**Product:** a small two-legged humanoid robot with plain ball hands, for motion research, teaching and robot football.

**Who needs it**
- University labs, schools and football teams, ordering from our catalogue. They write their own motion code and expect frequent falls.

**What it must do**
- 22 driven axes.
- Walk at 1 m/s on a level floor.
- Hold 0.5 kg at each hand with the arm straight out.
- Get up unaided after a fall. No fall may press on the battery.
- Free play at any joint's output below 1 degree.
- Run for one hour on a charge at an average of 90 W.

**Size and mass**
- At most 12 kg, so that one person can lift it.
- Standing with its arms down, it fits a case 750 mm high, 420 mm wide and 220 mm deep inside.

**Power and safety**
- 21.6 V battery, for the six-cell chargers that customers own.
- Below 100 Wh, the usual airline limit for cabin baggage.
- Battery changed within two minutes with one hand tool.
- The joints can be switched off while the computer runs on.

**Must fit**
- Our stereo camera: 124.5 mm wide, 30.5 high, 26.5 deep. Lenses 16 mm across and 64 apart; two M3 threads in its base, 45 apart and 17 behind its front.
- Our computer: 92 x 66 x 18 mm, 12 V, 15 W, with four M2.5 holes on 82 x 54 mm.

**Environment**
- Dry rooms, hard floors.

**Making it**
- 200 a year.
- We are a machining and gear-cutting shop that assembles by hand.
- Tooling money covers at most five moulds.
- Arms and legs must be built at separate benches, and a customer's limb must be exchangeable.

**Design reasoning**

**What one leg has to carry**

I aim at about 10 kg, which leaves room under the 12 kg limit. At 10.16 kg with 0.5 kg in each hand, the robot weighs 11.16 × 9.81 = 109 N. Thigh and shin are 140 mm each. Rising on one leg from a level thigh asks 109 × 0.14 = 15.3 N m of the knee. Standing on the toe edge, 104 mm ahead of the ankle, asks 11.3 N m. The leg joints therefore get 16 N m peak and 4 N m lasting.

The hip is 330 mm above the floor, so 1 m/s means 3 rad/s in stance. The returning leg peaks near 5 rad/s. A joint speed of 60 rpm gives 6.3 rad/s.

A hand is 232 mm from the shoulder, so its load takes 0.5 × 9.81 × 0.232 = 1.14 N m. The yaw and elbow modules, about 0.23 kg each at 49 and 110 mm, add 0.36 N m. A lasting 2 N m leaves 0.5 N m for plates, covers and the hand itself.

**Spending 22 axes**

Each leg gets six, so the foot can be placed and turned freely. Each arm gets four and the neck two. A waist or wrists would have to take axes from these, and ball hands need no wrist.

Every axis is a complete module at its joint. The alternative for the ankle is to put its two motors beside the knee and drive it by rods. That moves about 0.6 kg from 280 to 140 mm below the hip and saves 0.035 kg m² of swing. Reaching 5 rad/s in 0.1 s then costs 1.8 N m less, out of 16. I give that up to avoid rods and ball joints, and to keep ±45 degrees of ankle roll.

One module size throughout would weigh 22 × 0.30 = 6.6 kg. Three sizes, 50, 44 and 32 mm square, come to about 5.6 kg.

**A gearbox that we can cut ourselves**

At 6:1, the motor would have to give 2.7 N m. At 36:1 it gives 0.44 N m, before gear losses. On a 35 × 7 mm stator that is 25 N over 776 mm² of air gap, or 32 kPa; the maker must still confirm the peak and lasting torques. A single planetary stage of that ratio with a 12-tooth sun needs a 420-tooth ring, 210 mm across at module 0.5. Two stages of 6:1 share one 60-tooth ring in a 50 mm case.

The second stage sets the tooth width. Its three pins run at 9 mm radius, so each takes 16 / (3 × 0.009) = 593 N, half from each mesh. Over 6 mm of face that is about 280 MPa at the tooth root, with a form factor of 0.35. The planets also bend both ways and share unevenly, so tooth life is still to be worked out. Suns and planets are hobbed from 16MnCr5 and case-hardened. Rings are 42CrMo4, broached and pressed into the housing. The arms use 30:1 and narrower gears, the neck 32:1 at module 0.3.

Backlash of 0.05 mm and pin play of 0.03 mm at 9 mm radius give 0.5 degrees. The first stage adds a sixth of about the same, which makes 0.6. A thin rod through the hollow suns brings the output angle back to the driver board, so the controller sees that play.

**Hips between two thighs**

The two hip pitch modules stand back to back, 97 mm over their output faces. Each hip then runs pitch, roll, yaw. Putting yaw first would stand a module upright above each hip and lift the torso by about 48 mm, to 718 mm overall. That fits the case but raises the weight to be balanced.

With the legs 160 mm apart, only 6.5 mm remains between pitch output and roll module, and the output's six screws would be buried. So a hub is screwed on first. A forked saddle on the roll module slides over it from the front and is clamped by screws that stay in reach.

Forks hold the roll, knee and ankle pitch modules at both ends. At the hip, the pitch torque over the 46 mm between bearings gives 348 N. Half of a landing at three times body weight adds 164 N. The small idler bearing sees about 510 N against 840 N static. The heel has a larger one, rated 1,270 N, for about 375 N when the robot lands on its heel edge.

**A shin that folds away**

Two side plates would be as wide as the module and meet the knee covers. A single 22 × 14 mm post passes between them, so the knee folds 143 degrees backward for getting up. At 16 N m it sees about 31 MPa where the cable channel weakens it. The same torque loads the post's end face with up to 27 MPa. Over its 267 mm², keeping that joint shut takes 27 × 267 / 4 = 1,800 N from each of four M3 screws. Their class and tightening aren't set for it yet.

**The torso as a box**

Two 3 mm plates stand on the 44 mm arm modules, which makes 50 mm outside. That is the leg module's width, so the plates slip between the pelvis frames without packing. A 6 mm web on each side closes the box. The frame is milled 6061, like the module cases.

**Battery and falls**

Six cells of 4.5 Ah give 21.6 × 4.5 = 97 Wh; 5 Ah cells would give 108 and miss the airline limit. The pack slides into a cradle at the belly. Posts beside and above it stand 3.6 mm proud and carry a blow from the belly panel to the frame, while the panel touches the pack only through two foam pads. Two screws at the panel's foot enter brass inserts, because they come out at every change.

**Skins at 200 a year**

Chest, back and belly panel are large and always seen, so they are moulded in PC-ABS. The rubber hands take a fourth, small mould. All other skin covers, clamps and plug keepers are sintered in PA12, which allows undercuts and mirrored pairs without tools. The moulded halves are widest just beyond their seam, so they leave the mould there.

**Leads that cross moving joints**

A flat lead with two power and two signal cores runs from module to module, mostly behind each limb. Loops at the limbs' joints are held at both ends by clamps or plug keepers. Limb current passes from lead to lead inside the branch plugs, which spares nearly all the driver boards. Each limb has its own fuse. Joints and computer have separate switches on the back.

**Building and exchanging limbs**

Modules are built first, then the pelvis with both hips while a driver still reaches round them, then the torso frame. Legs and arms are built aside with their harnesses. A leg goes on from the front: six output screws, an idler cheek, and plugs at the hip and the power board. An arm plugs into its shoulder pitch module. Shells, battery and head come last.

**Check against the brief**

- Axes: met, 22.
- Walking at 1 m/s: hip speed suffices; the knee's speed in the swing is to be worked out, then walking tested.
- Hand load: about 1.8 of 2 N m, but not shown at standstill, where one phase may take double heat. The arm motor's maker must answer for that.
- Getting up: to be tested.
- Battery clear of falls: load path provided, but a bending panel still presses the pads; calculate its bending, then test.
- Joint play: 0.6 degrees in the limbs and 0.75 in the neck, without tolerances. These must be set to stay below 1 degree.
- One hour: 97 Wh / 90 W = 1.08 h, but 90 W is an estimate; to be tested. Not met for steady walking, because of the heat in the hip roll joints.
- Mass: met, 10.16 kg.
- Case: met, 670 × 364 × 184 mm.
- Battery: met, 21.6 V and 97 Wh. Customers must be asked which balancing lead their chargers need; none is drawn. The two-minute change is to be tested.
- Separate joint switch: met.
- Camera and computer: met.
- Moulds: met, four.
- Separate, exchangeable limbs: met; the torso's shells come off first.
- Dry rooms, hard floors, frequent falls: rubber soles drawn; grip, and the shock on gears and camera, need sums and trials.
- 200 a year: 40,000 gears; our machine hours for them need working out.

The weakest point is heat in the hip roll joints. Standing on one leg asks about 8 N m there. Carried half the time, that is 5.7 N m effective against 4 lasting, so long walks depend on gait and on the thermistor in the winding. Before release the hip roll modules must be made to last at 5.7 N m, by a longer motor or a better path for its heat, and prove it in an hour's walk. Either may add mass and length at the hip. Two crouching legs stay within rated torque only to about 63 degrees of knee bend.

There are no brakes, so the robot sinks when the joints are switched off; a stand to hold it is still missing. There are no hard stops either, and the controller must halt the knee's forward swing 3 degrees before its cover. With the power off, some joints can turn until their leads tear, so stops must be added. There is no emergency button on the robot, and with the joint switch alone somebody would have to reach between moving limbs. So a hand-held radio stop comes with it, and cuts the joints' power when it is pressed or its signal is lost. Its receiver is screwed to the torso's front plate, above the battery and behind the plastic chest, and its relay contact is in series with the joint switch. After a stop the controller keeps the joints off until that switch has been opened and closed again. The receiver lives on the computer's supply, so the joints run only while the computer is switched on. No robot may be sold until the stop has been tried on a moving one, and from every side, since the torso's plates shade the receiver from behind. Some football leagues admit no radio but their own, so they must be asked first whether it may run in a match; without its signal the joints stay off. The model still has the hip roll modules that last at only 4 N m. Hips and shoulders reach their full ranges only with the other joints turned out of the way.

design.py (build123d, millimetres) builds the pieces and their assembly, and ends with product, the parts list, where each made piece names the folder of its shop programs. Part 1 of 5:

FILE: design.py
import math
from bisect import bisect
from collections import defaultdict
from functools import cache
from itertools import accumulate
from types import SimpleNamespace as Sizes

from build123d import *


# Axes. The robot faces -y; +x is its left.
LEG_X, HIP_Z, THIGH_YAW_Z, KNEE_Z, ANKLE_Z = 80, 330, 240, 190, 50
ARM_X, SHOULDER_Z, ARM_YAW_Z, ELBOW_Z, BALL_Z = 144, 490, 419, 380, 258
NECK_YAW_Z, NECK_PITCH_Z, EYE_Z = 535, 593, 640
HIP_FACE_X, SHOULDER_FACE_X, ANKLE_FACE_Y = 48.5, 84, -46  # output faces of the hip pitch, shoulder pitch and ankle roll modules

# Fits and fastenings
CLEAR = {1.6: 1.8, 2: 2.2, 2.5: 2.7, 3: 3.2}  # close clearance holes
PITCH = {1.6: 0.35, 2: 0.4, 2.5: 0.45, 3: 0.5}
CAP_HEAD = {1.6: 3, 2: 3.8, 2.5: 4.5, 3: 5.5}
SUNK_HEAD = {2: 4.48, 2.5: 5.6, 3: 6.72}
LEAD_IN, SLIP, LOOSE, GRIP = 0.3, 0.04, 0.16, 0.006  # chamfers; play of a spigot and of a milled pocket; interference of a bearing seat

# Joint modules
PROUD, PILOT_H = 1.5, 2  # the output face stands proud of the case, and its pilot of the face
PIN_PLAY, ROD_PLAY = 0.03, 0.05  # of a planet on its pin; round the encoder rod
END_PLAY, CARRIER_T, CASE_R, CLAMP_GAP = 0.3, 2, 3, 0.2  # the front cover stays this short of the housing, so that the tie screws clamp the output bearing's outer ring
SHAFT_FLAT, RING_KNURL, RETAINER_PRESS, BOND = 0.3, 4, 0.05, 0.02  # depth; length; interference; room for retaining compound
STUB_D, STUB_SHOULDER, IDLER, HEEL_BEARING = 10, 12, (10, 19, 5), (10, 22, 6)  # sealed 6800 in the forks, and 6900 where the heel strikes
IDLER_PRESS, IDLER_LIP, IDLER_BOSS = 0.01, 1, 24  # of the outer ring in its seat; behind that ring; across the boss that a cheek needs for it
IDLER_SEAT, HEEL_SEAT = IDLER[1] - IDLER_PRESS, HEEL_BEARING[1] - IDLER_PRESS
PARTITION, TROUGH, LEAD_ANGLE = 1.5, 0.6, -30  # the motor's wires lie in a trough of the partition and a groove of the wall, at this angle
SLEEVE_HOLES = (2, 7.5, 6.5)  # in an arm module's front cover, for the upper arm's cover: thread, from the front face, and depth
ROTOR_MAGNET, OUTPUT_MAGNET = (9, 13, 1), (4, 2)  # bore, outside and thickness; outside and length
# thin comes off every tooth, so a mesh has twice that backlash. The ring closes as it is pressed in, and its teeth are thinner again by what that takes. The output is free by 0.6 degrees, in the neck 0.7
COARSE = Sizes(name="Joint", m=0.5, ring=60, shift=-0.3, thin=0.025, closes=0.014, od=34, press=0.07, pin=4, pin_hole=3.98, rod=1.5, vent=1.3, widths=(3.5, 6), pins=(6, 18))  # the legs' gear set
NARROW = Sizes(**vars(COARSE) | dict(name="Arm", widths=(2.5, 4), pins=(5, 15)))
FINE = Sizes(name="Neck", m=0.3, ring=65, shift=-0.3, thin=0.018, closes=0.01, od=24, press=0.05, pin=3, pin_hole=2.98, rod=1, vent=0.8, widths=(2.5, 4), pins=(5, 12))
SIX = Sizes(sun=12, planet=24, count=3, sun_shift=0.3, planet_shift=-0.3, orbit=9)  # 6 : 1
FIVE = Sizes(sun=15, planet=22, count=3, sun_shift=0.32, planet_shift=-0.06, orbit=9.375)  # 5 : 1 in the same ring
NECK_FIRST = Sizes(sun=13, planet=26, count=3, sun_shift=0.3, planet_shift=-0.3, orbit=5.85)  # 6 : 1
NECK_SECOND = Sizes(sun=15, planet=25, count=4, sun_shift=0.3, planet_shift=-0.3, orbit=6)  # 16 : 3

# Plugs: the socket's width, depth and height, and how far the plug stands out of it. No plug fits a socket of another voltage
XT30 = Sizes(name="Joint", body=(13.6, 9, 5.2), grip=7.5)  # AMASS XT30 (2+2), right-angled
XT30_PINS, XT30_PIN, XT30_HOLE = [(-4.1, -13.1), (0.9, -13.1)], 1.7, 1.9  # its power pins, from the mouth
NECK_PLUG = Sizes(name="Neck", body=(8.3, 4.8, 3.5), grip=5, pitch=1.5)  # Molex Pico-SPOX
COMPUTER_PLUG = Sizes(name="Computer", body=(12, 7.6, 5.5), grip=5, pitch=2)  # JST PH
SWITCH_PLUG = Sizes(name="Switch", body=(8.3, 4.2, 4.2), grip=5, pitch=1.25)  # JST GH
SENSOR_PLUG = Sizes(name="Sensor", body=(6, 4.3, 2.9), grip=4, pitch=1)  # JST SH

JOINT_BOARD = Sizes(name="Joint driver board", d=44, t=1, z=7, head="pan", screw=2, screw_length=5, screw_x=19, plug=XT30, mouth=20.5)
ARM_BOARD = Sizes(**vars(JOINT_BOARD) | dict(name="Arm driver board", d=38.5, screw_x=16.5))
NECK_BOARD = Sizes(name="Neck driver board", d=28, t=0.8, z=5.1, head="cap", screw=1.6, screw_length=4, screw_x=11.3, plug=NECK_PLUG, mouth=13.6)
LEG = Sizes(name="Leg", side=50, length=47, rear=9.5, floor=1.5, front=11, spigot=45, gears_z=24, set=COARSE, stages=(SIX, SIX), board=JOINT_BOARD,
            bell=40, stator=35, stack=7, coil=1.2, wire=1.1, wire_pitch=1.9, bell_z=10.2, hub=11, rotor_bearing=(4, 8, 3), bearing=(25, 41, 8), collar=1.2, rod=32,
            tie=2.5, tie_at=(21.5, 15), tie_length=40, screw=3, across=20, row=6, deep=7.2, yoke=7, bolts=6, circle=9, pilot=8, rated=4, peak=16, rpm=60)
ARM = Sizes(name="Arm", side=44, length=41, rear=9.5, floor=1.5, front=11, spigot=39.5, gears_z=21.5, set=NARROW, stages=(FIVE, SIX), board=ARM_BOARD,
            bell=36.5, stator=32, stack=6, coil=1, wire=0.9, wire_pitch=1.7, bell_z=10.2, hub=11, rotor_bearing=(4, 8, 3), bearing=LEG.bearing, collar=0.7, rod=26,
            tie=2, tie_at=(19, 13.5), tie_length=35, screw=2.5, across=17, row=4, deep=6.5, yoke=6, bolts=6, circle=9, pilot=8, rated=2, peak=10, rpm=75)
NECK = Sizes(name="Neck", side=32, length=34, rear=7.5, floor=1.2, front=7, spigot=29, gears_z=18, set=FINE, stages=(NECK_FIRST, NECK_SECOND), board=NECK_BOARD,
             bell=26, stator=22, stack=5, coil=0.8, wire=0.7, wire_pitch=1.45, bell_z=8.2, hub=8.5, rotor_bearing=(3, 6, 2.5), bearing=(20, 27, 4), collar=1.2, rod=24,
             tie=1.6, tie_at=(13.6, 9.2), tie_length=30, screw=2, across=12.5, row=3.5, deep=5, bolts=4, circle=7, pilot=6, rated=0.6, peak=3.7, rpm=110)
for u in (LEG, ARM, NECK):  # what follows from them
    u.half, u.face, u.room = u.side / 2, u.length + PROUD, u.spigot / 2 - 1
    u.magnet_z = u.bell_z - ROTOR_MAGNET[2]  # the faces of both encoder magnets
    u.shaft_z = u.magnet_z + OUTPUT_MAGNET[1] + 0.5
    u.stack_z = u.bell_z + 1.3 + u.coil
    u.hub_z = u.shaft_z + 1.2
    u.seat_z = u.hub_z + 1.1  # the rear rotor bearing
    u.wall_z = u.gears_z - PARTITION
    u.wire_r = u.room + 0.2 + u.wire / 2
    u.wires = [LEAD_ANGLE + math.degrees(k * u.wire_pitch / u.wire_r) for k in range(-2, 3)]  # three phases between the thermistor's two
    u.rotor_seat = round(u.rotor_bearing[1] + BOND, 2)
    u.first_z = u.gears_z + 0.4
    u.carrier_z = u.first_z + u.set.widths[0] + END_PLAY
    u.second_z = u.carrier_z + CARRIER_T + END_PLAY
    u.flange_z = u.second_z + u.set.widths[1] + END_PLAY
    u.bearing_z = u.flange_z + u.collar
    u.retainer_z = u.bearing_z + u.bearing[2]
    u.front_z = u.length - u.front
    u.along = u.length / 2 - u.row  # the side holes, from the middle of the case
    a, b = u.tie_at
    u.case, u.ties = u.name, [(a, b), (-b, a), (-a, -b), (b, -a)]
    u.output = [(u.circle * math.cos(t), u.circle * math.sin(t)) for t in ((k + 0.5) * math.tau / u.bolts for k in range(u.bolts))]
# The two hip pitch modules stand back to back as one barrel: their ribs line up above and below it, and their sockets look to the front and the rear
HIP = Sizes(**vars(LEG) | dict(case="Hip", ties=[(x * LEG.tie_at[0], y * LEG.tie_at[1]) for x in (-1, 1) for y in (-1, 1)]))
SOCKET_NOTCH, BLANK = (14.4, 19, 7.3), (3.6, 6.8)  # in their rear covers: width, from the axis, and depth; how far the blank plug in the front socket stands out, and its height

# Frame
PLATE, CHEEK, END_PLATE, HEEL_POST = 3, 4, 5, 6  # thicknesses
PELVIS_W, PELVIS_WINDOW = 92, (68, -22.5, 26)  # the window's width, foot and head
WAIST_Z, WAIST_H, WAIST_SCREWS = HIP_Z + LEG.half + PLATE, 10, (-30, 0, 30)
SADDLE_T, SADDLE_BAR, SADDLE_NOTCH = LEG_X - LEG.half - HIP_FACE_X, 6, (24, 3)  # the saddle is a fork that slides onto the hub up to its front bar; the screws across it sit in notches
HIP_HUB_W, HIP_HUB_PLAY, HIP_HUB_SCREW, HIP_CROSS_SCREWS = 33, 0.08, 11.5, (-5, 9)  # the fork's gap, and the play that the screws across it take up
DOWEL_PRESS, DOWEL_DEPTH = 0.02, 6  # a dowel is this tight in its yoke and this free in its cheek, and takes the joint's torque
THIGH_CHEEK_R, TONGUE_SCREWS = 19, (10, -18)
THIGH_MODULE_Z = THIGH_YAW_Z + LEG.face - LEG.length / 2  # middle of the yaw module's case
KNEE_CHEEK_R, KNEE_EDGE_Z, KNEE_SIDE_SCREW = 18, 227, (-4.5, 207)
LEG.fork, ARM.fork = (7.5, 14.5), (6.5, 12.5)  # the screws and the dowels in the end of a yoke, from its middle
POST, POST_CHAMFER, POST_SUNK, POST_SCREW = (22, 14), 2.5, 0.8, (6, 3.6)
POST_Y, POST_CHANNEL = 1.5, (7.4, 2.7, 104, 152)  # it stands back, clear of the toe cap; width, depth, foot and head of the channel behind, in which the lead lies flush
SHIN_NOTCH = (22, 5)  # in the front and rear edges of the shin's plates
ANKLE_FRONT, ANKLE_REAR, ANKLE_H, ANKLE_SCREW = ANKLE_FACE_Y + LEG.yoke / 2, 46, 30, 9  # middles of the two cross plates
ANKLE_CHEEK, ANKLE_BEVEL, ANKLE_REAR_SCREW, ANKLE_REAR_END = 6.5, 0.8, 6, 19  # the cheeks' thickness and broken edge; the rear plate's screws, and its height at both ends
ANKLE_CROWN, ANKLE_KEEL, ANKLE_STEP, ANKLE_TAIL = 19, 20, (17, 29), (36.5, 16.5)  # a cheek above and below the axis; where its lower edge steps up; the middle and radius of its round tail
ANKLE_HUB, ANKLE_HUB_SCREW = (36, 27, 4.5), 14  # the output's bolts lie under the cheek, in a hub that two screws draw against the flank of its pocket
ROLL_MODULE_Y = ANKLE_FACE_Y - LEG.face + LEG.length / 2
SOLE_T, FOOT_W, HEEL_W, TOE_Y, INSTEP_Y, HEEL_Y, HEEL_R, TOE_R = 4, 70, 57, -104, -38, 60, 15, 7
FOOT_TOP = SOLE_T + END_PLATE
HEEL_POST_Y, HEEL_SCREW = ANKLE_REAR + LEG.yoke / 2 + PROUD, 7
SHOE_SCREWS, RIM_SCREWS = [(x, y) for x in (-28.5, 28.5) for y in (-62, -82)], [(-17.5, 52.5), (17.5, 52.5)]
ARM_CHEEK_R, SHOULDER_COVER_SCREWS = 16, ((-29.5, -15), (-10, 10))
ARM_MODULE_Z = ARM_YAW_Z + ARM.face - ARM.length / 2
ARM_BLOCK, ARM_BLOCK_Y = (12, SHOULDER_Z - ARM.half - ARM_YAW_Z - ARM.face), -15.5
ELBOW_YOKE_W, ELBOW_COVER_SCREWS = 42, [(0, 408), (0, 398)]
SOCKET_D, SOCKET_TOP, SOCKET_H, SOCKET_SCREWS = 39, 348, 22, [(13, 0), (-13, 0)]
TUBE_D, TUBE_BORE, BALL_D, BALL_SOCKET = 13, 10, 34, 8
SHOULDER_MODULE_X = SHOULDER_FACE_X - ARM.face + ARM.length / 2
NECK_MODULE_Z = NECK_YAW_Z - NECK.face + NECK.length / 2
SHELL_SCREWS, LOW_SHELL_SCREWS = [(-63, 514), (63, 514)], [(-47, 382), (47, 382)]
CRADLE_SCREWS, BOARD_SCREWS = [(x, z) for x in (-41, 41) for z in (398, 452)], [(x, z) for x in (-30, 30) for z in (388, 458)]
TORSO_W, WEB, WEB_SCREWS = 116, (6, 382, 464), (387, 423, 459)  # a web on each side makes a box of the two torso plates: its thickness, foot and head
RISER, RISER_BORE, RISER_SCREWS, RISER_WINDOW = (30, 32, 34), 25, (12, 11.5), (13, 4.5, 560)
EAR_SLOT = (11, 5.5, 0.8)  # round each screw of the neck bracket
NECK_BASE_Z = NECK_YAW_Z + RISER[2]
NECK_FACE_X = NECK.face - NECK.length / 2
SHELF_Z, SHELF_T, HEAD_BRACKET_SCREWS = 620.75, 4, [(28, -7), (28, 7)]
CAMERA, CAMERA_Y, EYE_X, EYE_D = (124.5, 26.5, 30.5), -85, 32, 16  # the stereo camera's own body sizes
CAMERA_SCREWS, HEAD_SCREWS = [(-22.5, -68), (22.5, -68)], [(x, y) for x in (-42, 42) for y in (-45, 10)]
BATTERY, BATTERY_HUMP, BATTERY_Z = (68, 48, 73.5), (36, 12.5), 373  # six upright 21700 cells, three by two; the hump on top holds protection and socket
FENDER_GAP, FENDERS = 3.6, [(36, 41, 404, 436), (0, 19, 461, 464.5)]  # posts of the cradle stand this far proud of the battery, and carry a fall from the belly panel to the frame: across and high
PAD, PAD_X, PAD_Z = (10, 40, 5), 14, 415  # two foam pads on the belly panel hold the battery on its dock, squeezed to that gap
RIB = 1.2  # the belly panel's ribs at their tips
BELLY_SCREWS, BELLY_SEAT_Z, INSERT = [(-22, -72), (22, -72)], 366, (3.5, 4)  # from below into brass inserts, since they come out for every change of battery
XT60, DOCK_Z, DOCK_PAD, DOCK_SCREW = (15.6, 8.1), 452.5, 7, 10.25  # the battery slides onto an XT60E-M panel plug
LEAD, LEAD_W = 2.5, 6.8  # a limb's flat lead: 2 x 18 AWG and a CAN pair, side by side
CLAMP_T = 5
CLAMP, CLAMP_LEAD, CLAMP_GROOVE = (15, 6), 6.5, (LEAD_W + 0.2, LEAD - 0.2)  # a clamp for it; from its screw to its groove
CORD_CLAMP, CORD_LEAD, CORD_GROOVE = (11, 6), 4.5, (3.1, 2.8)  # the same for the round leads to the head
SHIN_CLAMP, HIP_CLAMPS, TORSO_CLAMPS = (CLAMP_LEAD, 98), [(-23, 362), (23, 362)], [(-40, 483.5), (40, 483.5)]
FOOT_CLAMP, THIGH_CLAMPS, ARM_CLAMP = (0, -46), [(2, 41.6, 303), (16, 39, 266)], (13.5, 33.5, 442)  # on the foot plate; outward, behind and high on the covers of thigh and upper arm
KEEPER, KEEPER_T, KEEPER_SCREW = (27, 1.2, 17), 4.7, (10.5, 4.4)  # a plug's keeper: across, and from and to along its module; under its screws; their place
NECK_CLAMPS, SHELF_CLAMP = [(-17.5, 512), (17.5, 512)], (31, -15)  # on the rear plate, and on the head's shelf
COMPUTER, POWER_BOARD, STANDOFF = (92, 18, 66), (80, 80, 1.6), 6
STOP_RECEIVER, STOP_SCREWS = (52, 30, 12), [(-22, 497.5), (22, 497.5)]  # the radio stop's, on the front plate; it hangs over that plate's upper window, through which its lead comes
USB = Sizes(name="USB", shell=(12, 4.5), plug=(15, 7, 20), socket=(16.5, 9, 20))  # type A: the plug's shell, its moulding, and a panel socket's body
HDMI = Sizes(name="HDMI", shell=(13.9, 4.45), plug=(19, 9, 20), socket=(20, 10, 20))  # type A
COMPUTER_PORTS, COMPUTER_INLET, PORT_DEPTH = [(USB, -10), (USB, 8), (HDMI, 28)], -28, 9  # along its top edge: for the back panel, the camera and the back panel again
BATTERY_SOCKET, RIM, XT60_PITCH, XT60_HOLE = (-6, -3), POWER_BOARD[0] / 2, 7.2, 4.5
POWER_SOCKETS = {"left leg": (XT30, 11, -RIM, 180), "right leg": (XT30, -11, -RIM, 180), "left arm": (XT30, RIM, -16, -90), "right arm": (XT30, -RIM, -16, 90),  # kind, mouth and turn on the power board
                 "computer": (COMPUTER_PLUG, -17, RIM, 0), "switches": (SWITCH_PLUG, -2, RIM, 0), "neck pitch": (NECK_PLUG, 9.5, RIM, 0), "neck yaw": (NECK_PLUG, 21, RIM, 0), "inertial unit": (SENSOR_PLUG, -RIM, 14, 90),
                 "stop receiver": (SENSOR_PLUG, 36, RIM, 0)}  # the inertial unit's lead does not reach this socket, and while it is empty the joints stay off

# Skin. A row is (height, from and to across, from and to in depth, fullness); the torso's add how far the front dips, and how deep the flanks are hollowed.
WALL, GAP = 2, 0.5
TORSO = [(360, -46, 46, -72, 44, 3.6, 0, 0), (368, -60, 60, -83.5, 54, 3.5, 0, 1.5), (380, -75, 75, -90, 62, 2.9, 0, 3), (397, -86.5, 86.5, -96, 69, 2.65, 0, 3.5), (416, -91, 91, -101.5, 73, 2.5, 0, 4),
         (432, -90.5, 90.5, -104.5, 75, 2.45, 0, 6), (450, -93.5, 93.5, -107, 76, 2.42, 0, 7), (468, -95, 95, -108, 76, 2.4, 0, 5), (490, -94.5, 94.5, -106, 74, 2.35, 2, 3), (510, -91, 91, -102, 71, 2.3, 5, 1.5),
         (526, -85, 85, -97, 66, 2.3, 10, 0.5), (539, -76, 76, -91, 60, 2.25, 17, 0), (550, -62.5, 62.5, -81, 53, 2.25, 23, 0), (555, -47, 47, -66, 44, 2.15, 24.5, 0),
         (554.5, -39.5, 39.5, -52, 39.5, 2.1, 19, 0), (550.5, -35, 35, -42, 35.5, 2.1, 11, 0), (543.5, -32.5, 32.5, -34, 33, 2.1, 4.5, 0), (533, -31.5, 31.5, -29.5, 32, 2.1, 0, 0)]  # the last rows roll down into the neck opening
TORSO_WALL, LAP, NAPE = 2.2, 2, 0.2  # the back dips by this share of the front
SEAM_DRAFT, DRAFT = 5, 0.7  # each half is widest a little beyond the seam, which gives it draft there
NECK_RIM = (540, 9)  # the rolled rim ends on a plane at this height, which rises so many degrees to the rear
HOLLOW_AT, HOLLOW_SPAN = 29, 26  # the hollow under each shoulder: its middle, forward of the seam, and how far it runs each way, in degrees
DISH_X, DISH_R = 82.5, 100  # the dish round each shoulder
ARCH = [(54, 355), (52.5, 375), (45, 427), (39, 448), (28, 462), (0, 466.5)]  # the belly panel's edge, from the side to the middle
BELLY_GROOVE = (-2, 1.2)  # its two sides, inward from the arch
SHOULDER_HOLE, ARM_LEAD_NOTCH, HIP_SWING, CABLE_MOUTH = 74, 7, 45, 53
THIGH_NOTCH, NOTCH_FALL = (50, 377), 3  # at the seam the lower edge is cut back beyond this x and up to this z, for the raised thigh; it falls away so many degrees, where the mould's halves shut
PANEL, PANEL_Y, PANEL_Z, WELL_R = (72, 40), 66, 488, 1.1  # back panel, and the blend round the floor of its recess
HEAD = [(-90, -63, 63, 620, 660, 3.6), (-88, -68.5, 68.5, 615.5, 664.5, 3.6), (-84, -73, 73, 612, 668, 3.6), (-78, -75.5, 75.5, 610.5, 669.5, 3.6), (-60, -77.5, 77.5, 609, 670, 3.5),
        (-30, -78, 78, 609, 669, 3.3), (0, -76, 76, 609.5, 666, 3.1), (22, -70, 70, 611, 661, 2.9), (36, -60, 60, 614.5, 655, 2.7), (44, -46, 46, 620, 648, 2.6), (47, -30, 30, 626, 641, 2.5)]
FACE_SEAM_Y, FACE_SCREWS = -78, [(-72, 623), (-42, 653)]
THIGH = [(234.5, -37, 37, -39, 39, 2.3), (262, -37, 37, -40, 40, 2.35), (276, -33.7, 33.7, -41, 41, 2.9), (289, -33.4, 33.4, -42, 42, 3), (294, -32, 32, -42, 42, 3)]
TONGUE_R, TONGUE_Y, TONGUE_RUN_OUT, DIMPLE = 23, 42, 24, (17, 0.5)
THIGH_SCREWS = [(29, 272), (29, 289), (-29, 272), (-29, 287)]  # outward and up; the upper outer one stands 2 higher, over the yaw module's plug
THIGH_POCKET_Y, HIP_ROLL = -21, (-18, 180)  # from here forward the screws' pockets are open to the side; the inner shoulder slopes by the hip's inward roll, and so passes under the pelvis
KNEE = [(165, -33, 33, -26, 26, 2.6), (168, -35.3, 35.3, -33, 33, 2.5), (175, -36.8, 36.8, -37.5, 37.5, 2.4), (187, -37, 37, -39, 39, 2.3), (233.5, -37, 37, -39, 39, 2.3)]
KNEE_WINDOW_Z = 218.5
HIP_COVER = [(-31, 31.5), (-8, 38.5), (17, 35), (30, 24), (34, 5), (32.4, -19), (24.5, -29.5)]  # its crown, from the roll axis
SHOE = [(-104, -28.5, 28.5, -73, 73, 4.4), (-103, -31.5, 31.5, -76, 76, 4.5), (-100.5, -34, 34, -78.5, 78.5, 4.6), (-96, -35, 35, -80.3, 80.3, 4.7), (-80, -35, 35, -82.5, 82.5, 4.6), (-50, -34.8, 34.8, -83.5, 83.5, 4.5)]
CAP_END_Y, CAP_SLANT, RIM_Z, CAP_RUN_OUT = -56, (7, 20), 12.5, 16  # the toe cap's rear edge leans forward by 7 over its upper 20, for the shin
SLEEVE = [(420, -33.5, 36.5, -31, 31, 2.7), (432, -33.3, 34.5, -31, 31, 2.75), (447, -32.3, 32.2, -30.5, 30.5, 2.9), (462, -31, 32.2, -30, 30, 3.3), (478, -31, 32.6, -29, 29, 4), (491, -31, 32.5, -29, 29, 4.6),
          (500, -30, 31, -29, 29, 5), (506, -27, 28.4, -29, 29, 5), (512, -22.5, 24, -28.5, 28.5, 5), (516, -16.5, 18, -27, 27, 4.6), (518.7, -9.5, 10.5, -23, 23, 4), (520, -3.5, 4, -14, 14, 3.4)]
SLEEVE_SEAT, SLEEVE_POCKET, SLEEVE_ARCH = 25.5, (9, 4.6), (38, 4)  # the seats of its screws, and their oblong pockets; the arch over the elbow's yoke: its span and rise
HUB_R, HUB_X, HUB_BLEND, CHEEK_COVER_R, CHEEK_COVER_Y = 33.5, (82, 101.5), 2, 22, 37
SHOULDER_RECESS, SHOULDER_FLARE, SHOULDER_ROLL = (12.5, 1), (6, 13), (-21, 195)  # the long recess of the cheek's cover: its radius about the axis, and its depth; where that cover flares out of the hub, from its inner end
ELBOW_CAP = (25.5, 25, 10, 1.2)  # its front and its top, from the axis; the roll between them; the blend at its sides
ELBOW_GUARD = (4, 31)  # a rib on the cap shuts the gap under the yoke: behind and above the axis
ELBOW_CROWNS = (35, 38)  # inner and outer
THIGH_LEAD, NECK_LABEL, CAP_BLEND = (26.5, 275.5), (12, 5, 0.6), 1.5  # the thigh's two leads leave this far out, by a slot that ends at this height


# ---------------------------------------------------------------- features that many pieces share

BASE = (Align.CENTER, Align.CENTER, Align.MIN)


def grid(xs, ys):
    return [(x, y) for x in xs for y in ys]


def both(v):
    return (-v, v)


def facing(at, way, x=None):
    """The plane at a point whose z is way."""
    return Plane(at, x_dir=x, z_dir=way) if x else Plane(at, z_dir=way)


def lathe(profile):
    """The solid that a closed run of (radius, z) sweeps about z."""
    return Solid.revolve(Face(Wire.make_polygon([(r, 0, z) for r, z in profile])), 360, Axis.Z)


def sleeve(bore, od, z0, z1, edge=0.0, mouth=0.0):
    """A ring whose outer edges are broken by edge, and those of its bore by mouth."""
    side = lambda r, by: [(r + by, z0), (r, z0 + abs(by)), (r, z1 - abs(by)), (r + by, z1)] if by else [(r, z0), (r, z1)]
    return lathe([*side(od / 2, -edge), *side(bore / 2, mouth)[::-1]])


def drill(plane, spots, d, depth, head=None):
    """Holes from a plane into the piece, ending in the drill's point. head: ("sunk", d) or ("cap", d, depth)."""
    mouth = [(d / 2, 0)] if not head else [(head[1] / 2, 0), (d / 2, (d - head[1]) / 2)] if head[0] == "sunk" else [(head[1] / 2, 0), (head[1] / 2, -head[2]), (d / 2, -head[2])]
    hole = lathe([(0, 0), *mouth, (d / 2, -depth), (0, -depth - 0.18 * d)])
    add([plane.location * Pos(*spot) * hole for spot in spots], mode=Mode.SUBTRACT)


def sunk_holes(plane, spots, d, depth):
    drill(plane, spots, CLEAR[d], depth, ("sunk", SUNK_HEAD[d]))


def cap_holes(plane, spots, d, depth, seat):
    drill(plane, spots, CLEAR[d], depth, ("cap", CAP_HEAD[d] + 0.5, seat))


def top(z):
    return Plane.XY.offset(z)


def under(z):
    """A face that looks down; its x is the piece's, its y the piece's -y."""
    return Plane((0, 0, z), x_dir=(1, 0, 0), z_dir=(0, 0, -1))


def block(x, y, z):
    """A box between two values along each axis."""
    (x0, x1), (y0, y1), (z0, z1) = sorted(x), sorted(y), sorted(z)
    return Solid.make_box(x1 - x0, y1 - y0, z1 - z0, Plane((x0, y0, z0)))


def rod(d, start, end):
    way = Vector(end) - Vector(start)
    return Solid.make_cylinder(d / 2, way.length, Plane(start, z_dir=way))


def drafted(d, start, end):
    """A rod that widens from d at its start, so that it leaves a mould."""
    way = Vector(end) - Vector(start)
    return Solid.make_cone(d / 2, d / 2 + way.length * math.tan(math.radians(DRAFT)), way.length, Plane(start, z_dir=way))


def fore_aft(y):
    """The plane at y that looks forward; its x and y are the robot's x and z."""
    return Plane.XZ.offset(-y)


def sideways(x):
    """The plane at x that looks to +x; its x and y are the robot's y and z."""
    return Plane.YZ.offset(x)


def even(rows, count):
    """Rows at even steps, on curves that pass through the given ones and never overshoot them."""
    steps = [math.hypot(b[0] - a[0], max(abs(v - u) for u, v in zip(a[1:5], b[1:5]))) for a, b in zip(rows, rows[1:])]
    rates = [[(v - u) / h for u, v in zip(a, b)] for a, b, h in zip(rows, rows[1:], steps)]
    slopes = [rates[0], *([2 * p * q / (p + q) if p * q > 0 else 0 for p, q in zip(a, b)] for a, b in zip(rates, rates[1:])), rates[-1]]
    starts, out = [0, *accumulate(steps)], []
    for i in range(count):
        k = min(bisect(starts, s := i * starts[-1] / (count - 1)), len(steps)) - 1
        t, h = (s - starts[k]) / steps[k], steps[k]
        out.append([(1 + 2 * t) * (1 - t) ** 2 * a + t * (1 - t) ** 2 * h * p + t * t * (3 - 2 * t) * b + t * t * (t - 1) * h * q for a, b, p, q in zip(rows[k], rows[k + 1], slopes[k], slopes[k + 1])])
    return out


def girth(row, mid, count=32):
    """Points round one row: a superellipse that is widest at depth mid."""
    h, a0, a1, b0, b1, n, dip, hollow = (*row, 0, 0)[:8]
    mid, points = (b0 + b1) / 2 if mid is None else mid, []
    for k in range(count):
        c, s = math.cos(t := (k + 4) * math.tau / count), math.sin(t)
        r = (abs(c) ** n + abs(s) ** n) ** (-1 / n)
        off = min(abs(math.degrees(math.asin(-s)) - HOLLOW_AT) / HOLLOW_SPAN, 1)
        across = (a1 - a0) / 2 * r * c - math.copysign(hollow * math.cos(off * math.pi / 2) ** 2, c)
        points.append(Vector((a0 + a1) / 2 + across, mid + (b1 - mid if s > 0 else mid - b0) * r * s, h - dip * (1 if s < 0 else NAPE) * s * s * (1.4 - 0.4 * s * s)))
    return points


def skin(rows, wall=0.0, ends=(0, 0), mid=None, count=18, at=Plane.XY):
    """A smooth solid through rows. With wall, the room inside it, whose two flat ends are moved along the axis by ends."""
    net = [girth(row, mid) for row in even(rows, count)]
    if wall:
        outward = lambda i, j: (net[i][(j + 1) % len(net[i])] - net[i][j - 1]).cross(net[min(i + 1, count - 1)][j] - net[max(i - 1, 0)][j]).normalized()
        net = [[p - outward(i, j) * wall for j, p in enumerate(ring)] for i, ring in enumerate(net)]
        for k, move in zip((0, -1), ends):
            net[k] = [Vector(p.X, p.Y, rows[k][0] + move) for p in net[k]]
    return Solid.make_loft([Wire([Edge.make_spline([at.from_local_coords(p) for p in ring], periodic=True, parameters=list(range(len(ring) + 1)))]) for ring in net])


ALONG_Y = Plane((0, 0, 0), x_dir=(-1, 0, 0), z_dir=(0, 1, 0))  # for rows that run from front to back


# ---------------------------------------------------------------- gears

def flank(m, z, shift, thin, root, tip):
    """Three points of an involute flank from its foot to its tip, as (radius, angle from the tooth's middle)."""
    pressure = math.radians(20)
    base = m * z / 2 * math.cos(pressure)
    roll = lambda r: math.tan(t := math.acos(min(base / r, 1))) - t
    half = (math.pi / 2 + 2 * shift * math.tan(pressure) - thin / m) / z + roll(m * z / 2)
    foot = max(base, root)
    return [(r, half - roll(r)) for r in (foot, foot + 0.4 * (tip - foot), tip)]


def teeth(gears, z, shift, thin=None, dedendum=1.25, addendum=1.0):
    """The outline of a spur gear with a tooth on +x."""
    m, thin = gears.m, thin or gears.thin
    root, tip = m * (z / 2 + shift - dedendum), m * (z / 2 + shift + addendum)
    side, edges = flank(m, z, shift, thin, root, tip), []
    for k in range(z):
        at = lambda r, t: Vector(r * math.cos(t + k * math.tau / z), r * math.sin(t + k * math.tau / z))
        rise, fall = [at(r, -t) for r, t in side], [at(r, t) for r, t in side[::-1]]
        heel, toe = at(root, -side[0][1]), at(root, side[0][1])
        edges += [Edge.make_line(heel, rise[0]), Edge.make_line(fall[2], toe)] if side[0][0] > root else []
        edges += [Edge.make_three_point_arc(*rise), Edge.make_three_point_arc(rise[2], at(tip, 0), fall[0]), Edge.make_three_point_arc(*fall), Edge.make_line(toe, at(root, math.tau / z - side[0][1]))]
    return Face(Wire(edges))


def ring_teeth(gears):
    return teeth(gears, gears.ring, gears.shift, -gears.thin - gears.closes, dedendum=0.8, addendum=1.25)


def sun_spline(gears, stage):
    """The toothed hole that grips the second sun: 0.03 tight on its tips."""
    return teeth(gears, stage.sun, stage.sun_shift, addendum=1 - 0.015 / gears.m)


def tip_diameter(gears, z, shift):
    return gears.m * (z + 2 + 2 * shift)


def orbit(stage):
    return [(stage.orbit * math.cos(k * math.tau / stage.count), stage.orbit * math.sin(k * math.tau / stage.count)) for k in range(stage.count)]


def sun_phase(stage):
    return 0 if stage.planet % 2 else 180 / stage.sun


def ring_width(gears):
    return sum(gears.widths) + CARRIER_T + 1


def ring_bore(gears):
    return gears.m * (gears.ring + 2 * gears.shift - 1.6)


def ring_gear(gears):
    """Pressed into the housing. The end that enters last is knurled, so that it holds when the aluminium is hot; there the teeth have a lead-in for the planets."""
    with BuildPart() as ring:
        r, mouth, width = (gears.od + gears.press) / 2, ring_bore(gears) / 2 + LEAD_IN, ring_width(gears)
        add(lathe([(mouth - 1, 0), (r - LEAD_IN, 0), (r, LEAD_IN), (r, width), (mouth, width), (mouth - 1, width - 1)]))
        extrude(ring_teeth(gears), 20, dir=(0, 0, 1), mode=Mode.SUBTRACT)
    return ring.part


def wheel(gears, z, shift, bore, width):
    """A spur gear with a lead-in on both ends of its teeth and of its bore."""
    with BuildPart() as gear:
        extrude(teeth(gears, z, shift), width, dir=(0, 0, 1))
        add(sleeve(bore, tip_diameter(gears, z, shift) + 1, 0, width, LEAD_IN + 0.5, LEAD_IN), mode=Mode.INTERSECT)
    return gear.part


def planet(gears, stage, width):
    return wheel(gears, stage.planet, stage.planet_shift, gears.pin + PIN_PLAY, width)


def second_sun(gears, stage):
    """Pressed through the first carrier until both stand on the anvil. It runs on the encoder rod."""
    return wheel(gears, stage.sun, stage.sun_shift, gears.rod + ROD_PLAY, CARRIER_T + END_PLAY + gears.widths[1])


def sun_shaft_profile(u):
    """The rotor's shaft up to its teeth. It is a bonded slip fit in both bearings, so that no pressing force passes their balls."""
    r, stage, end = (u.rotor_bearing[0] - BOND) / 2, u.stages[0], u.shaft_z
    shoulder = min(u.set.m * (stage.sun / 2 + stage.sun_shift - 1.25) - 0.02, r + 0.5)
    return [(r - 0.2, end), (r, end + 0.2), (r, u.gears_z), (shoulder, u.gears_z), (shoulder, u.first_z)]


def beyond_flat(u):
    """What the flat that drives the rotor takes off its shaft."""
    r = u.rotor_bearing[0] / 2
    return block((r - SHAFT_FLAT, r + 0.2), both(0.7 * r), (u.shaft_z, u.seat_z))


def sun_shaft(u):
    stage, bore, end = u.stages[0], u.set.rod + 0.3, u.first_z + u.set.widths[0]  # the encoder rod passes through it
    with BuildPart() as shaft:
        add(lathe([(0, u.shaft_z), *sun_shaft_profile(u), (0, u.first_z)]))
        extrude(Pos(0, 0, u.first_z) * teeth(u.set, stage.sun, stage.sun_shift), u.set.widths[0], dir=(0, 0, 1))
        add(sleeve(bore, tip_diameter(u.set, stage.sun, stage.sun_shift) + 1, u.shaft_z, end, LEAD_IN + 0.5, LEAD_IN), mode=Mode.INTERSECT)
        add(beyond_flat(u), mode=Mode.SUBTRACT)
    return shaft.part


def carrier_diameter(u):
    return round(2 * u.stages[0].orbit + u.set.pin + 3.7, 1)


def pin_holes(u, stage, z):
    """The planets' pins are pressed in from this face until the ram meets it."""
    drill(top(z), orbit(stage), u.set.pin_hole, z, ("sunk", u.set.pin_hole + 2 * LEAD_IN))


def carrier(u):
    with BuildPart() as disc:
        Cylinder(carrier_diameter(u) / 2, CARRIER_T, align=BASE)
        pin_holes(u, u.stages[0], CARRIER_T)
        extrude(Rot(0, 0, sun_phase(u.stages[1])) * sun_spline(u.set, u.stages[1]), CARRIER_T, dir=(0, 0, 1), mode=Mode.SUBTRACT)
    return disc.part


# ---------------------------------------------------------------- module cases

def race(bearing):
    """Outside of the inner ring and bore of the outer ring."""
    bore, od, _ = bearing
    return bore + 0.33 * (od - bore), od - 0.33 * (od - bore)


def flange_profile(u):
    hub, collar, pilot, tip = (u.bearing[0] + GRIP) / 2, math.floor(race(u.bearing)[0]) / 2, (u.pilot - SLIP) / 2, u.face + PILOT_H
    return [(collar, u.flange_z), (collar, u.bearing_z), (hub, u.bearing_z), (hub, u.face - LEAD_IN), (hub - LEAD_IN, u.face), (pilot, u.face), (pilot, tip - LEAD_IN), (pilot - LEAD_IN, tip)]


def rod_seat(u):
    """Diameter and depth of the seat that the encoder rod bottoms in. A vent leads on from its floor."""
    return u.set.rod + ROD_PLAY, u.magnet_z + u.rod - u.flange_z


def output_flange(u):
    """The second carrier, which is the module's output."""
    d, depth = rod_seat(u)
    with BuildPart() as flange:
        add(lathe([(0, u.flange_z), *flange_profile(u), (0, u.face + PILOT_H)]))
        pin_holes(u, u.stages[1], u.face)
        drill(under(u.flange_z), [(0, 0)], d, depth, ("sunk", d + 2 * LEAD_IN))
        cut(rod(u.set.vent, (0, 0, u.flange_z), (0, 0, u.face + PILOT_H)))
        drill(top(u.face), u.output, u.screw, min(u.face - u.flange_z - 1.3, 8))
    return flange.part


def bearing_retainer(u):
    """Pressed on flush with the output face. The link that is screwed there backs it, and it holds the output bearing's inner ring against the flange's collar."""
    with BuildPart() as ring:
        add(sleeve(u.bearing[0] - RETAINER_PRESS, math.floor(race(u.bearing)[0]), 0, u.face - u.retainer_z, mouth=LEAD_IN))
    return ring.part


def along_wires(u, outer, width):
    """A curved slot that spans the motor's five wires."""
    arc = Edge.make_circle(outer - width / 2, start_angle=u.wires[0], end_angle=u.wires[-1])
    return SlotArc(arc, width, mode=Mode.PRIVATE)


def barrel(u):
    """A module's round section, with a rib round each tie screw."""
    with BuildSketch(mode=Mode.PRIVATE) as outline:
        Circle(u.half)
        with Locations(*u.ties):
            Circle(u.half - u.tie_at[0] - 0.3)
        fillet([v for v in outline.vertices() if abs(math.hypot(v.X, v.Y) - u.half) < 1e-3 and abs(v.Y) > 1], 4.2)
    return outline.sketch


def housing(u):
    """Motor room, a partition with the stator's hub, and the ring gear's seat."""
    seat, hub, gear, stack_end = u.rotor_seat / 2, u.hub / 2, u.set.od / 2, u.stack_z + u.stack
    with BuildPart() as case:
        with BuildSketch(top(u.rear)):
            if u is NECK:
                RectangleRounded(u.side, u.side, CASE_R)
            else:
                add(barrel(u))
        extrude(amount=u.front_z - CLAMP_GAP - u.rear)
        add(sleeve(0, u.spigot - SLIP, u.rear - 1, u.rear + 1, LEAD_IN))
        add(sleeve(0, u.bearing[1] - SLIP, u.front_z - 1, u.bearing_z, LEAD_IN))
        add(lathe([(hub, 0), (u.room, 0), (u.room, u.wall_z), (hub + 1, u.wall_z), (hub + 1, stack_end), (hub, stack_end)]), mode=Mode.SUBTRACT)
        w, web = u.rotor_bearing[2], u.rotor_bearing[1] / 2 - 0.6
        add(lathe([(0, 0), (hub + 1, 0), (hub + 1, u.hub_z + 1 + LEAD_IN), (hub - LEAD_IN, u.hub_z), (seat + LEAD_IN, u.hub_z), (seat, u.hub_z + LEAD_IN), (seat, u.seat_z + w), (web, u.seat_z + w),
                   (web, u.gears_z - w), (seat, u.gears_z - w), (seat, u.gears_z - LEAD_IN), (seat + LEAD_IN, u.gears_z), (gear, u.gears_z), (gear, u.bearing_z - LEAD_IN), (gear + LEAD_IN, u.bearing_z),
                   (0, u.bearing_z)]), mode=Mode.SUBTRACT)
        with BuildSketch():  # the motor's wires are bedded here in silicone, wholly outside the room that the rotor turns in
            add(along_wires(u, u.wire_r + u.wire / 2 + 0.1, u.wire_r - u.stator / 2 + 3))
        extrude(amount=u.wall_z + TROUGH, mode=Mode.SUBTRACT)
        with Locations(*u.ties):
            Hole(CLEAR[u.tie] / 2)
    return case.part


def side_holes(u, row, ys=None, way=Vector(1, 0, 0)):
    """Tapped holes in two opposite sides of a cover, by which the links hold the module."""
    for s in both(1):
        drill(facing(way * s * u.half + Vector(0, 0, row), way * s, Vector(0, 0, 1).cross(way)), grid(ys or both(u.across), [0]), u.screw, u.deep)


def front_cover(u):
    with BuildPart() as cover:
        with BuildSketch(top(u.front_z)):
            RectangleRounded(u.side, u.side, CASE_R)
        extrude(amount=u.front)
        seat, lip, end = u.bearing[1] / 2, math.ceil(race(u.bearing)[1]) / 2, u.retainer_z
        add(lathe([(0, u.front_z), (seat + LEAD_IN, u.front_z), (seat, u.front_z + LEAD_IN), (seat, end), (lip, end), (lip, u.length), (0, u.length)]), mode=Mode.SUBTRACT)
        drill(top(u.length), u.ties, CLEAR[u.tie], u.length, ("cap", CAP_HEAD[u.tie] + 0.2, u.tie + 0.2))
        side_holes(u, u.length - u.row, way=Vector(0, 1, 0) if u is HIP else Vector(1, 0, 0))
        if u is ARM:
            d, row, depth = SLEEVE_HOLES
            for s in both(1):
                drill(facing((0, s * u.half, u.length - row), (0, s, 0), (1, 0, 0)), grid(both(u.across), [0]), d, depth)
        if u is NECK:  # a recess for the rating plate
            with BuildSketch(sideways(-u.half)):
                with Locations((0, u.length - u.row)):
                    RectangleRounded(*NECK_LABEL[:2], 1.6)
            extrude(amount=NECK_LABEL[2], mode=Mode.SUBTRACT)
    return cover.part


def rear_cover(u, stub=False):
    """Holds the driver board on two bosses, with a slot for each socket. With stub it carries a fork's idler bearing, and has holes for a plug keeper.
    In the pelvis it carries the housing's barrel on in front, and is square only behind, where the lids are screwed to it."""
    board = u.board
    with BuildPart() as cover:
        with BuildSketch():
            RectangleRounded(u.side, u.side, CASE_R)
            if u is HIP:
                Rectangle(u.side, u.half, align=(Align.CENTER, Align.MIN), mode=Mode.SUBTRACT)
                add(barrel(u))
        extrude(amount=u.rear)
        with BuildSketch(top(board.z)) as room:
            Circle(u.spigot / 2)
            if u is not HIP:
                Rectangle(board.plug.body[0] + 1, u.side)
        extrude(amount=u.rear, mode=Mode.SUBTRACT)
        with BuildSketch(top(u.floor)) as well:
            add(room.sketch_local)
            with Locations(*grid(both(board.screw_x + 5), [0])):
                SlotCenterToCenter(10, board.screw + 2.6, mode=Mode.SUBTRACT)
            fillet([v for v in well.vertices() if abs(abs(v.Y) - board.screw / 2 - 1.3) < 1e-3 and abs(v.X) > board.screw_x + 0.1], 2.1)
        extrude(amount=u.rear, mode=Mode.SUBTRACT)
        with BuildSketch():  # once the cover is home, the motor's wires are drawn taut and soldered through this window, and it is stopped with silicone
            add(along_wires(u, u.wire_r + 1.6, 4.2))
        extrude(amount=u.rear, mode=Mode.SUBTRACT)
        with Locations(*grid(both(board.screw_x), [0])):
            Hole(board.screw / 2)
        with Locations(*u.ties):
            Hole(u.tie / 2)
        side_holes(u, u.row, [-u.across] if u is HIP else None)
        if stub:
            add(lathe(stub_profile(IDLER)))
            for s in both(1):
                drill(facing((0, s * u.half, KEEPER_SCREW[1]), (0, s, 0), (1, 0, 0)), grid(both(KEEPER_SCREW[0]), [0]), 2, 7)
        if u is HIP:
            width, start, depth = SOCKET_NOTCH
            with BuildSketch():
                with Locations(*grid([0], both(u.half))):
                    RectangleRounded(width, 2 * (u.half - start), 1.6)
            extrude(amount=depth, mode=Mode.SUBTRACT)
    return cover.part


def stub_profile(bearing):
    """An idler's stub that points down from z = 0."""
    r, z, end = (STUB_D - BOND) / 2, -PROUD, -PROUD - bearing[2]
    return [(0, 0), (STUB_SHOULDER / 2, 0), (STUB_SHOULDER / 2, z), (r, z), (r, end + LEAD_IN), (r - LEAD_IN, end), (0, end)]


def driver_board(u):
    """Its ear lies under the housing's groove, so that the motor's wires run straight into their holes."""
    board = u.board
    with BuildPart() as pcb:
        with BuildSketch():
            Circle(board.d / 2)
            add(along_wires(u, u.wire_r + 1.3, 3.6))
            with Locations(*grid(both(board.screw_x), [0])):
                Circle(CLEAR[board.screw] / 2, mode=Mode.SUBTRACT)
            if board.plug is XT30:
                with Locations(*[(-s * x, s * (board.mouth + y)) for s in both(1) for x, y in XT30_PINS]):
                    Circle(XT30_HOLE / 2, mode=Mode.SUBTRACT)
        extrude(amount=board.t)
    return pcb.part


# ---------------------------------------------------------------- bought parts of the modules

def stator(u):
    """Twelve wound teeth on a laminated ring."""
    with BuildPart() as part:
        add(sleeve(u.hub + 0.04, u.stator, u.stack_z, u.stack_z + u.stack))
        with BuildSketch(top(u.stack_z - u.coil)):
            with PolarLocations(0, 12):
                inner, outer = u.hub / 2 + 1.8, u.stator / 2 - 1.2
                Polygon((inner, -0.21 * inner), (outer, -0.21 * outer), (outer, 0.21 * outer), (inner, 0.21 * inner), align=None)
        extrude(amount=u.stack + 2 * u.coil)
    return part.part


def rotor(u):
    """A steel bell lined with magnets, 0.3 clear of the stator and 0.02 tight on its shaft, whose flat it fits. A pilot centres the rotor's encoder magnet, and the output's turns in its hollow."""
    bore, r, gap, plate, end = (u.rotor_bearing[0] - BOND - 0.02) / 2, u.bell / 2, u.stator / 2 + 0.3, u.bell_z + 1, u.stack_z + u.stack
    hollow, pilot, nose, neck = OUTPUT_MAGNET[0] / 2 + 0.4, (ROTOR_MAGNET[0] - SLIP) / 2, u.magnet_z + 0.4, u.hub_z - 0.3
    with BuildPart() as part:
        add(lathe([(hollow, nose), (pilot, nose), (pilot, u.bell_z), (r - 0.5, u.bell_z), (r, u.bell_z + 0.5), (r, end - 0.5), (r - 0.5, end), (gap, end), (gap, u.stack_z), (r - 0.9, u.stack_z), (r - 0.9, plate),
                   (hollow + 1.2, plate), (hollow + 1.2, neck), (bore + 0.5, neck), (bore + 0.5, u.seat_z), (bore, u.seat_z), (bore, u.shaft_z), (hollow, u.shaft_z)]))
        add(beyond_flat(u) & sleeve(0, 2 * bore + 0.5, 0, u.length))
    return part.part

def bearing_ring(bearing, outer):
    (bore, od, w), (inner, lip) = bearing, race(bearing)
    if outer:
        return lathe([(lip / 2, 0), (od / 2, 0), (od / 2, w), (lip / 2, w), (lip / 2, 0.7 * w), (lip / 2 + 0.05 * (od - bore), w / 2), (lip / 2, 0.3 * w)])
    return lathe([(bore / 2, 0), (inner / 2, 0), (inner / 2, 0.3 * w), (lip / 2 - 0.02, 0.3 * w), (lip / 2 + 0.05 * (od - bore) - 0.02, w / 2), (lip / 2 - 0.02, 0.7 * w), (inner / 2, 0.7 * w), (inner / 2, w), (bore / 2, w)])


def key_way(kind):
    """The keyed section that a plug and its socket share."""
    w, h = kind.body[0] / 2 - 0.6, kind.body[2] / 2 - 0.5
    return facing((0, 0, -kind.body[2] / 2), (0, 1, 0), (1, 0, 0)) * Face(Wire.make_polygon([(-w, -h), (w - 1, -h), (w, 1 - h), (w, h), (-w, h)]))


def socket(kind):
    """A keyed socket under a board, with its mouth toward +y."""
    _, depth, height = kind.body
    with BuildPart() as part:
        Box(*kind.body, align=(Align.CENTER, Align.MAX, Align.MAX))
        extrude(key_way(kind), 0.6 * depth, dir=(0, -1, 0), mode=Mode.SUBTRACT)
        for x, y in XT30_PINS if kind is XT30 else []:  # its bent pins are cropped at the board's far face
            add([rod(XT30_PIN - 0.2, (-x, -depth, -height / 2), (-x, y, -height / 2)), rod(XT30_PIN, (-x, y, -height / 2 - XT30_PIN / 2), (-x, y, JOINT_BOARD.t))])
    return part.part


def plug(kind):
    width, depth, height = kind.body
    with BuildPart() as part:
        Box(width, kind.grip, height, align=(Align.CENTER, Align.MIN, Align.MAX))
        extrude(key_way(kind), 0.55 * depth, dir=(0, -1, 0))
    return part.part


def make_joint_blank_plug():
    """A plug's housing with empty contact wells, which keeps dust out of a spare socket."""
    (width, depth, _), (out, height) = XT30.body, BLANK
    with BuildPart() as part:
        Box(width, out, height, align=(Align.CENTER, Align.MIN, Align.MAX))
        extrude(key_way(XT30), 0.55 * depth, dir=(0, -1, 0))
        mouth = facing((0, out, -XT30.body[2] / 2), (0, 1, 0), (1, 0, 0))
        drill(mouth, [(x, 0) for x, _ in XT30_PINS], 2.4, 2)
        drill(mouth, grid([4.6], both(1)), 1, 2)
    return part.part


def screw(kind, d, length):
    """A "cap", "patched" (a cap screw too) or "sunk" screw with a hexagon socket, or a "pan" or "tapping" screw, whose recess is drawn as one"""
    kind = "cap" if kind == "patched" else kind
    r, key = d / 2, (0.8 if kind == "cap" else 0.65) * d
    head = {"cap": lambda: [(r, 0), (CAP_HEAD[d] / 2, 0), (CAP_HEAD[d] / 2, d), (0, d)],
            "sunk": lambda: [(r, r - SUNK_HEAD[d] / 2), (SUNK_HEAD[d] / 2, 0), (0, 0)],
            "pan": lambda: [(r, 0), (d, 0), (d, 0.35 * d), (0.6 * d, 0.8 * d), (0, 0.8 * d)],
            "tapping": lambda: [(r, 0), (2.1, 0), (2.1, 1), (1.4, 1.8), (0, 1.8)]}[kind]()
    with BuildPart() as part:
        add(lathe([(0, -length), (r, -length), *head]))
        with BuildSketch(top(head[-1][1])):
            RegularPolygon(key / 2, 6, major_radius=False)
        extrude(amount=-0.4 * d, mode=Mode.SUBTRACT)
    return part.part


# ---------------------------------------------------------------- frame: each plate lies on z = 0 with the face that meets its module

def bolt_spots(u, quarter=False):
    return [(y, x) for x, y in u.output] if quarter else u.output


def output_seat(u, t, quarter=False):
    """The pilot's bore and the countersunk holes for a module's output."""
    add(lathe([(0, 0), (u.pilot / 2 + LEAD_IN, 0), (u.pilot / 2, LEAD_IN), (u.pilot / 2, t), (0, t)]), mode=Mode.SUBTRACT)
    sunk_holes(top(t), bolt_spots(u, quarter), u.screw, t)


def idler_seat(t, bearing=IDLER):
    """An N7 seat for an idler bearing, with a lip behind its outer ring. A plate that is too thin for it gets a boss."""
    r, w = (bearing[1] - IDLER_PRESS) / 2, bearing[2]
    if t < (end := w + IDLER_LIP):
        add(rod(IDLER_BOSS, (0, 0, t), (0, 0, end)))
    add(lathe([(0, 0), (r + LEAD_IN, 0), (r, LEAD_IN), (r, w), (r - IDLER_LIP, w), (r - IDLER_LIP, end + t), (0, end + t)]), mode=Mode.SUBTRACT)


def seat(u, t, idler, quarter=False):
    idler_seat(t) if idler else output_seat(u, t, quarter)


def end_holes(half, t, spread, d):
    """Tapped holes in each end of a cross plate."""
    for s in both(1):
        drill(facing((s * half, 0, t / 2), (s, 0, 0), (0, 1, 0)), grid(spread, [0]), d, 8.5)


def dowel_holes(u):
    """Two in each end of a yoke, reamed as deep as the dowels are pressed."""
    for s in both(1):
        end, spots = facing((s * u.half, 0, u.yoke / 2), (s, 0, 0), (0, 1, 0)), grid(both(u.fork[1]), [0])
        drill(end, spots, u.screw - 0.2, DOWEL_DEPTH + 1)
        hole = lathe([(0, 0), (u.screw / 2 + LEAD_IN, 0), ((u.screw - DOWEL_PRESS) / 2, -LEAD_IN - DOWEL_PRESS / 2), ((u.screw - DOWEL_PRESS) / 2, -DOWEL_DEPTH), (0, -DOWEL_DEPTH)])
        add([end.location * Pos(*spot) * hole for spot in spots], mode=Mode.SUBTRACT)


def window(t, at, w, h, r=3.2):
    add(extrude(Pos(*at) * Face(Wire.make_rect(w, h).fillet_2d(r, Wire.make_rect(w, h).vertices())), t, dir=(0, 0, 1), mode=Mode.PRIVATE), mode=Mode.SUBTRACT)


def tapped(t, spots, d):
    drill(top(t), spots, d, t)


PELVIS_SPOTS = grid(both(LEG.length - LEG.row), both(LEG.across))
LID_SPOTS = grid(both(LEG.row), [LEG.across])
WAIST_SPOTS = grid(WAIST_SCREWS, [WAIST_Z + WAIST_H / 2 - HIP_Z])
LEG_SIDE = grid(both(LEG.along), both(LEG.across))  # a module's side holes, its axis along x
ARM_SIDE = grid(both(ARM.along), both(ARM.across))


def make_pelvis_frame():
    low, high, (w, foot, head) = -LEG.half - PLATE, WAIST_Z + WAIST_H - HIP_Z, PELVIS_WINDOW
    with BuildPart() as frame:
        with BuildSketch():
            with Locations((0, (low + high) / 2)):
                RectangleRounded(PELVIS_W, high - low, 1.5)
            with Locations((0, (foot + head) / 2)):
                RectangleRounded(w, head - foot, 2.1, mode=Mode.SUBTRACT)
        extrude(amount=PLATE)
        with BuildSketch(top(PLATE)):  # the bar below the window lies back
            with Locations((0, low)):
                Rectangle(w, 2 * (foot - low) + 10)
        extrude(amount=-1, mode=Mode.SUBTRACT)
        sunk_holes(top(PLATE), PELVIS_SPOTS + WAIST_SPOTS, 3, PLATE)
        tapped(PLATE, [(x, z - HIP_Z) for x, z in HIP_CLAMPS], 2)
    return frame.part


def make_pelvis_lid():
    with BuildPart() as lid:
        with BuildSketch():
            RectangleRounded(PELVIS_W - 0.4, LEG.side - 0.2, 1.5)
            with Locations(*grid(both(25), [0])):
                RectangleRounded(26, 34, 4, mode=Mode.SUBTRACT)
        extrude(amount=PLATE)
        sunk_holes(top(PLATE), LID_SPOTS, 3, PLATE)
    return lid.part


IMU_SPOTS = grid(both(12), [0])


def make_waist_block():
    with BuildPart() as waist:
        with BuildSketch():
            RectangleRounded(80, ARM.side, 1.5)
            with Locations(*grid(both(26), [0])):
                RectangleRounded(18, 22, 3.2, mode=Mode.SUBTRACT)
        extrude(amount=WAIST_H)
        for s in both(1):
            drill(facing((0, s * ARM.half, WAIST_H / 2), (0, s, 0), (1, 0, 0)), grid(WAIST_SCREWS, [0]), 3, 8.5)
        drill(top(WAIST_H), IMU_SPOTS, 2.5, 7)
    return waist.part


HIP_HUB_SPOTS = grid(both(HIP_HUB_SCREW), [0])
SADDLE_SEAT = LEG.across + 4 - SADDLE_NOTCH[1]  # the heads of the screws across the fork


def hip_cross_holes(half, d, depth):
    for s in both(1):
        drill(facing((0, s * half, SADDLE_T / 2), (0, s, 0), (1, 0, 0)), grid(HIP_CROSS_SCREWS, [0]), d, depth)


def make_hip_hub():
    """It lies on the pitch module's output, and the saddle is screwed tight on three of its edges."""
    front, length, width = SADDLE_BAR - LEG.length / 2, LEG.length - SADDLE_BAR, HIP_HUB_W - HIP_HUB_PLAY
    with BuildPart() as hub:
        with BuildSketch():
            with Locations((front, 0)):
                RectangleRounded(length, width, 2.5, align=(Align.MIN, Align.CENTER))
        extrude(amount=SADDLE_T)
        output_seat(LEG, SADDLE_T)
        drill(facing((front, 0, SADDLE_T / 2), (-1, 0, 0), (0, 1, 0)), HIP_HUB_SPOTS, 2.5, 9)
        hip_cross_holes(width / 2, 3, 7.5)
    return hub.part


def make_hip_saddle():
    """A fork on the hip roll module, open behind. Two screws draw the hub against its front bar, and two through each prong clamp that on the hub's edge."""
    end, edge = LEG.length / 2, SADDLE_SEAT + SADDLE_NOTCH[1]
    with BuildPart() as saddle:
        with BuildSketch():
            RectangleRounded(LEG.length, 2 * edge, 3)
            with Locations((SADDLE_BAR - end, 0)):
                RectangleRounded(2 * LEG.length, HIP_HUB_W, 2.1, align=(Align.MIN, Align.CENTER), mode=Mode.SUBTRACT)
            with Locations((end, 0)):  # a lead-in
                RegularPolygon(HIP_HUB_W / 2 + 1, 4, mode=Mode.SUBTRACT)
            with Locations(*grid([sum(HIP_CROSS_SCREWS) / 2], both(edge))):
                RectangleRounded(SADDLE_NOTCH[0], 2 * SADDLE_NOTCH[1], 2.1, mode=Mode.SUBTRACT)
        extrude(amount=SADDLE_T)
        cap_holes(top(SADDLE_T), LEG_SIDE, 3, SADDLE_T, 3.3)
        cap_holes(facing((-end, 0, SADDLE_T / 2), (-1, 0, 0), (0, 1, 0)), HIP_HUB_SPOTS, 2.5, SADDLE_BAR, 2.7)
        hip_cross_holes(SADDLE_SEAT, CLEAR[3], SADDLE_SEAT - HIP_HUB_W / 2)
    return saddle.part


THIGH_SPOTS = grid(both(LEG.across), [THIGH_MODULE_Z - HIP_Z + v for v in both(LEG.along)])
TONGUE_SPOTS = grid(both(TONGUE_SCREWS[0]), TONGUE_SCREWS[1:])


def thigh_cheek(idler):
    r, w, high, low = THIGH_CHEEK_R, LEG.across + 4, THIGH_SPOTS[1][1] + 4, THIGH_SPOTS[0][1] - 4
    with BuildPart() as cheek:
        with BuildSketch() as outline:
            Circle(r)
            Polygon((-r, 0), (-r, high + 5), (-w, high), (-w, low), (w, low), (w, high), (r, high + 5), (r, 0), align=None)
            fillet([v for v in outline.vertices() if v.Y < -1], 3.2)
            with Locations((0, THIGH_MODULE_Z - HIP_Z + 3)):
                RectangleRounded(24, 36, 6, mode=Mode.SUBTRACT)
        extrude(amount=CHEEK)
        seat(LEG, CHEEK, idler)
        sunk_holes(top(CHEEK), THIGH_SPOTS, 3, CHEEK)
        tapped(CHEEK, TONGUE_SPOTS, 2)
    return cheek.part


def yoke(u, width, spread=None, quarter=False):
    """The cross plate of a fork, on a module's output. Its ends have screws and dowels, or only screws at spread."""
    with BuildPart() as plate:
        with BuildSketch():
            RectangleRounded(u.side, width, 1)
        extrude(amount=u.yoke)
        output_seat(u, u.yoke, quarter)
        end_holes(u.half, u.yoke, both(spread or u.fork[0]), u.screw)
        if not spread:
            dowel_holes(u)
    return plate.part


def fork_spots(u, reach, dowels=False):
    return grid(both(u.fork[dowels]), [reach - u.yoke / 2])


def straight_cheek(u, r, reach, idler, cover_spots):
    """Round about its axis at the origin, and running along +y to a yoke."""
    with BuildPart() as cheek:
        with BuildSketch() as outline:
            Circle(r)
            Rectangle(2 * r, reach + 0.8, align=(Align.CENTER, Align.MIN))
            fillet([v for v in outline.vertices() if v.Y > 1], 2)
        extrude(amount=CHEEK)
        seat(u, CHEEK, idler, quarter=True)
        sunk_holes(top(CHEEK), fork_spots(u, reach), u.screw, CHEEK)
        drill(under(0), flipped(fork_spots(u, reach, dowels=True)), u.screw + DOWEL_PRESS, CHEEK, ("sunk", u.screw + DOWEL_PRESS + 2 * LEAD_IN))
        tapped(CHEEK, cover_spots, 2)
    return cheek.part


def knee_cheek(idler):
    with BuildPart() as cheek:
        add(straight_cheek(LEG, KNEE_CHEEK_R, THIGH_YAW_Z - KNEE_Z, idler, grid(both(KNEE_SIDE_SCREW[0]), [KNEE_SIDE_SCREW[1] - KNEE_Z])))
        for s in both(1):
            drill(facing((s * KNEE_CHEEK_R, KNEE_EDGE_Z - KNEE_Z, CHEEK / 2), (s, 0, 0)), [(0, 0)], 2, 6.5)
    return cheek.part


POST_SPOTS = grid(both(POST_SCREW[0]), [POST_Y + y for y in both(POST_SCREW[1])])
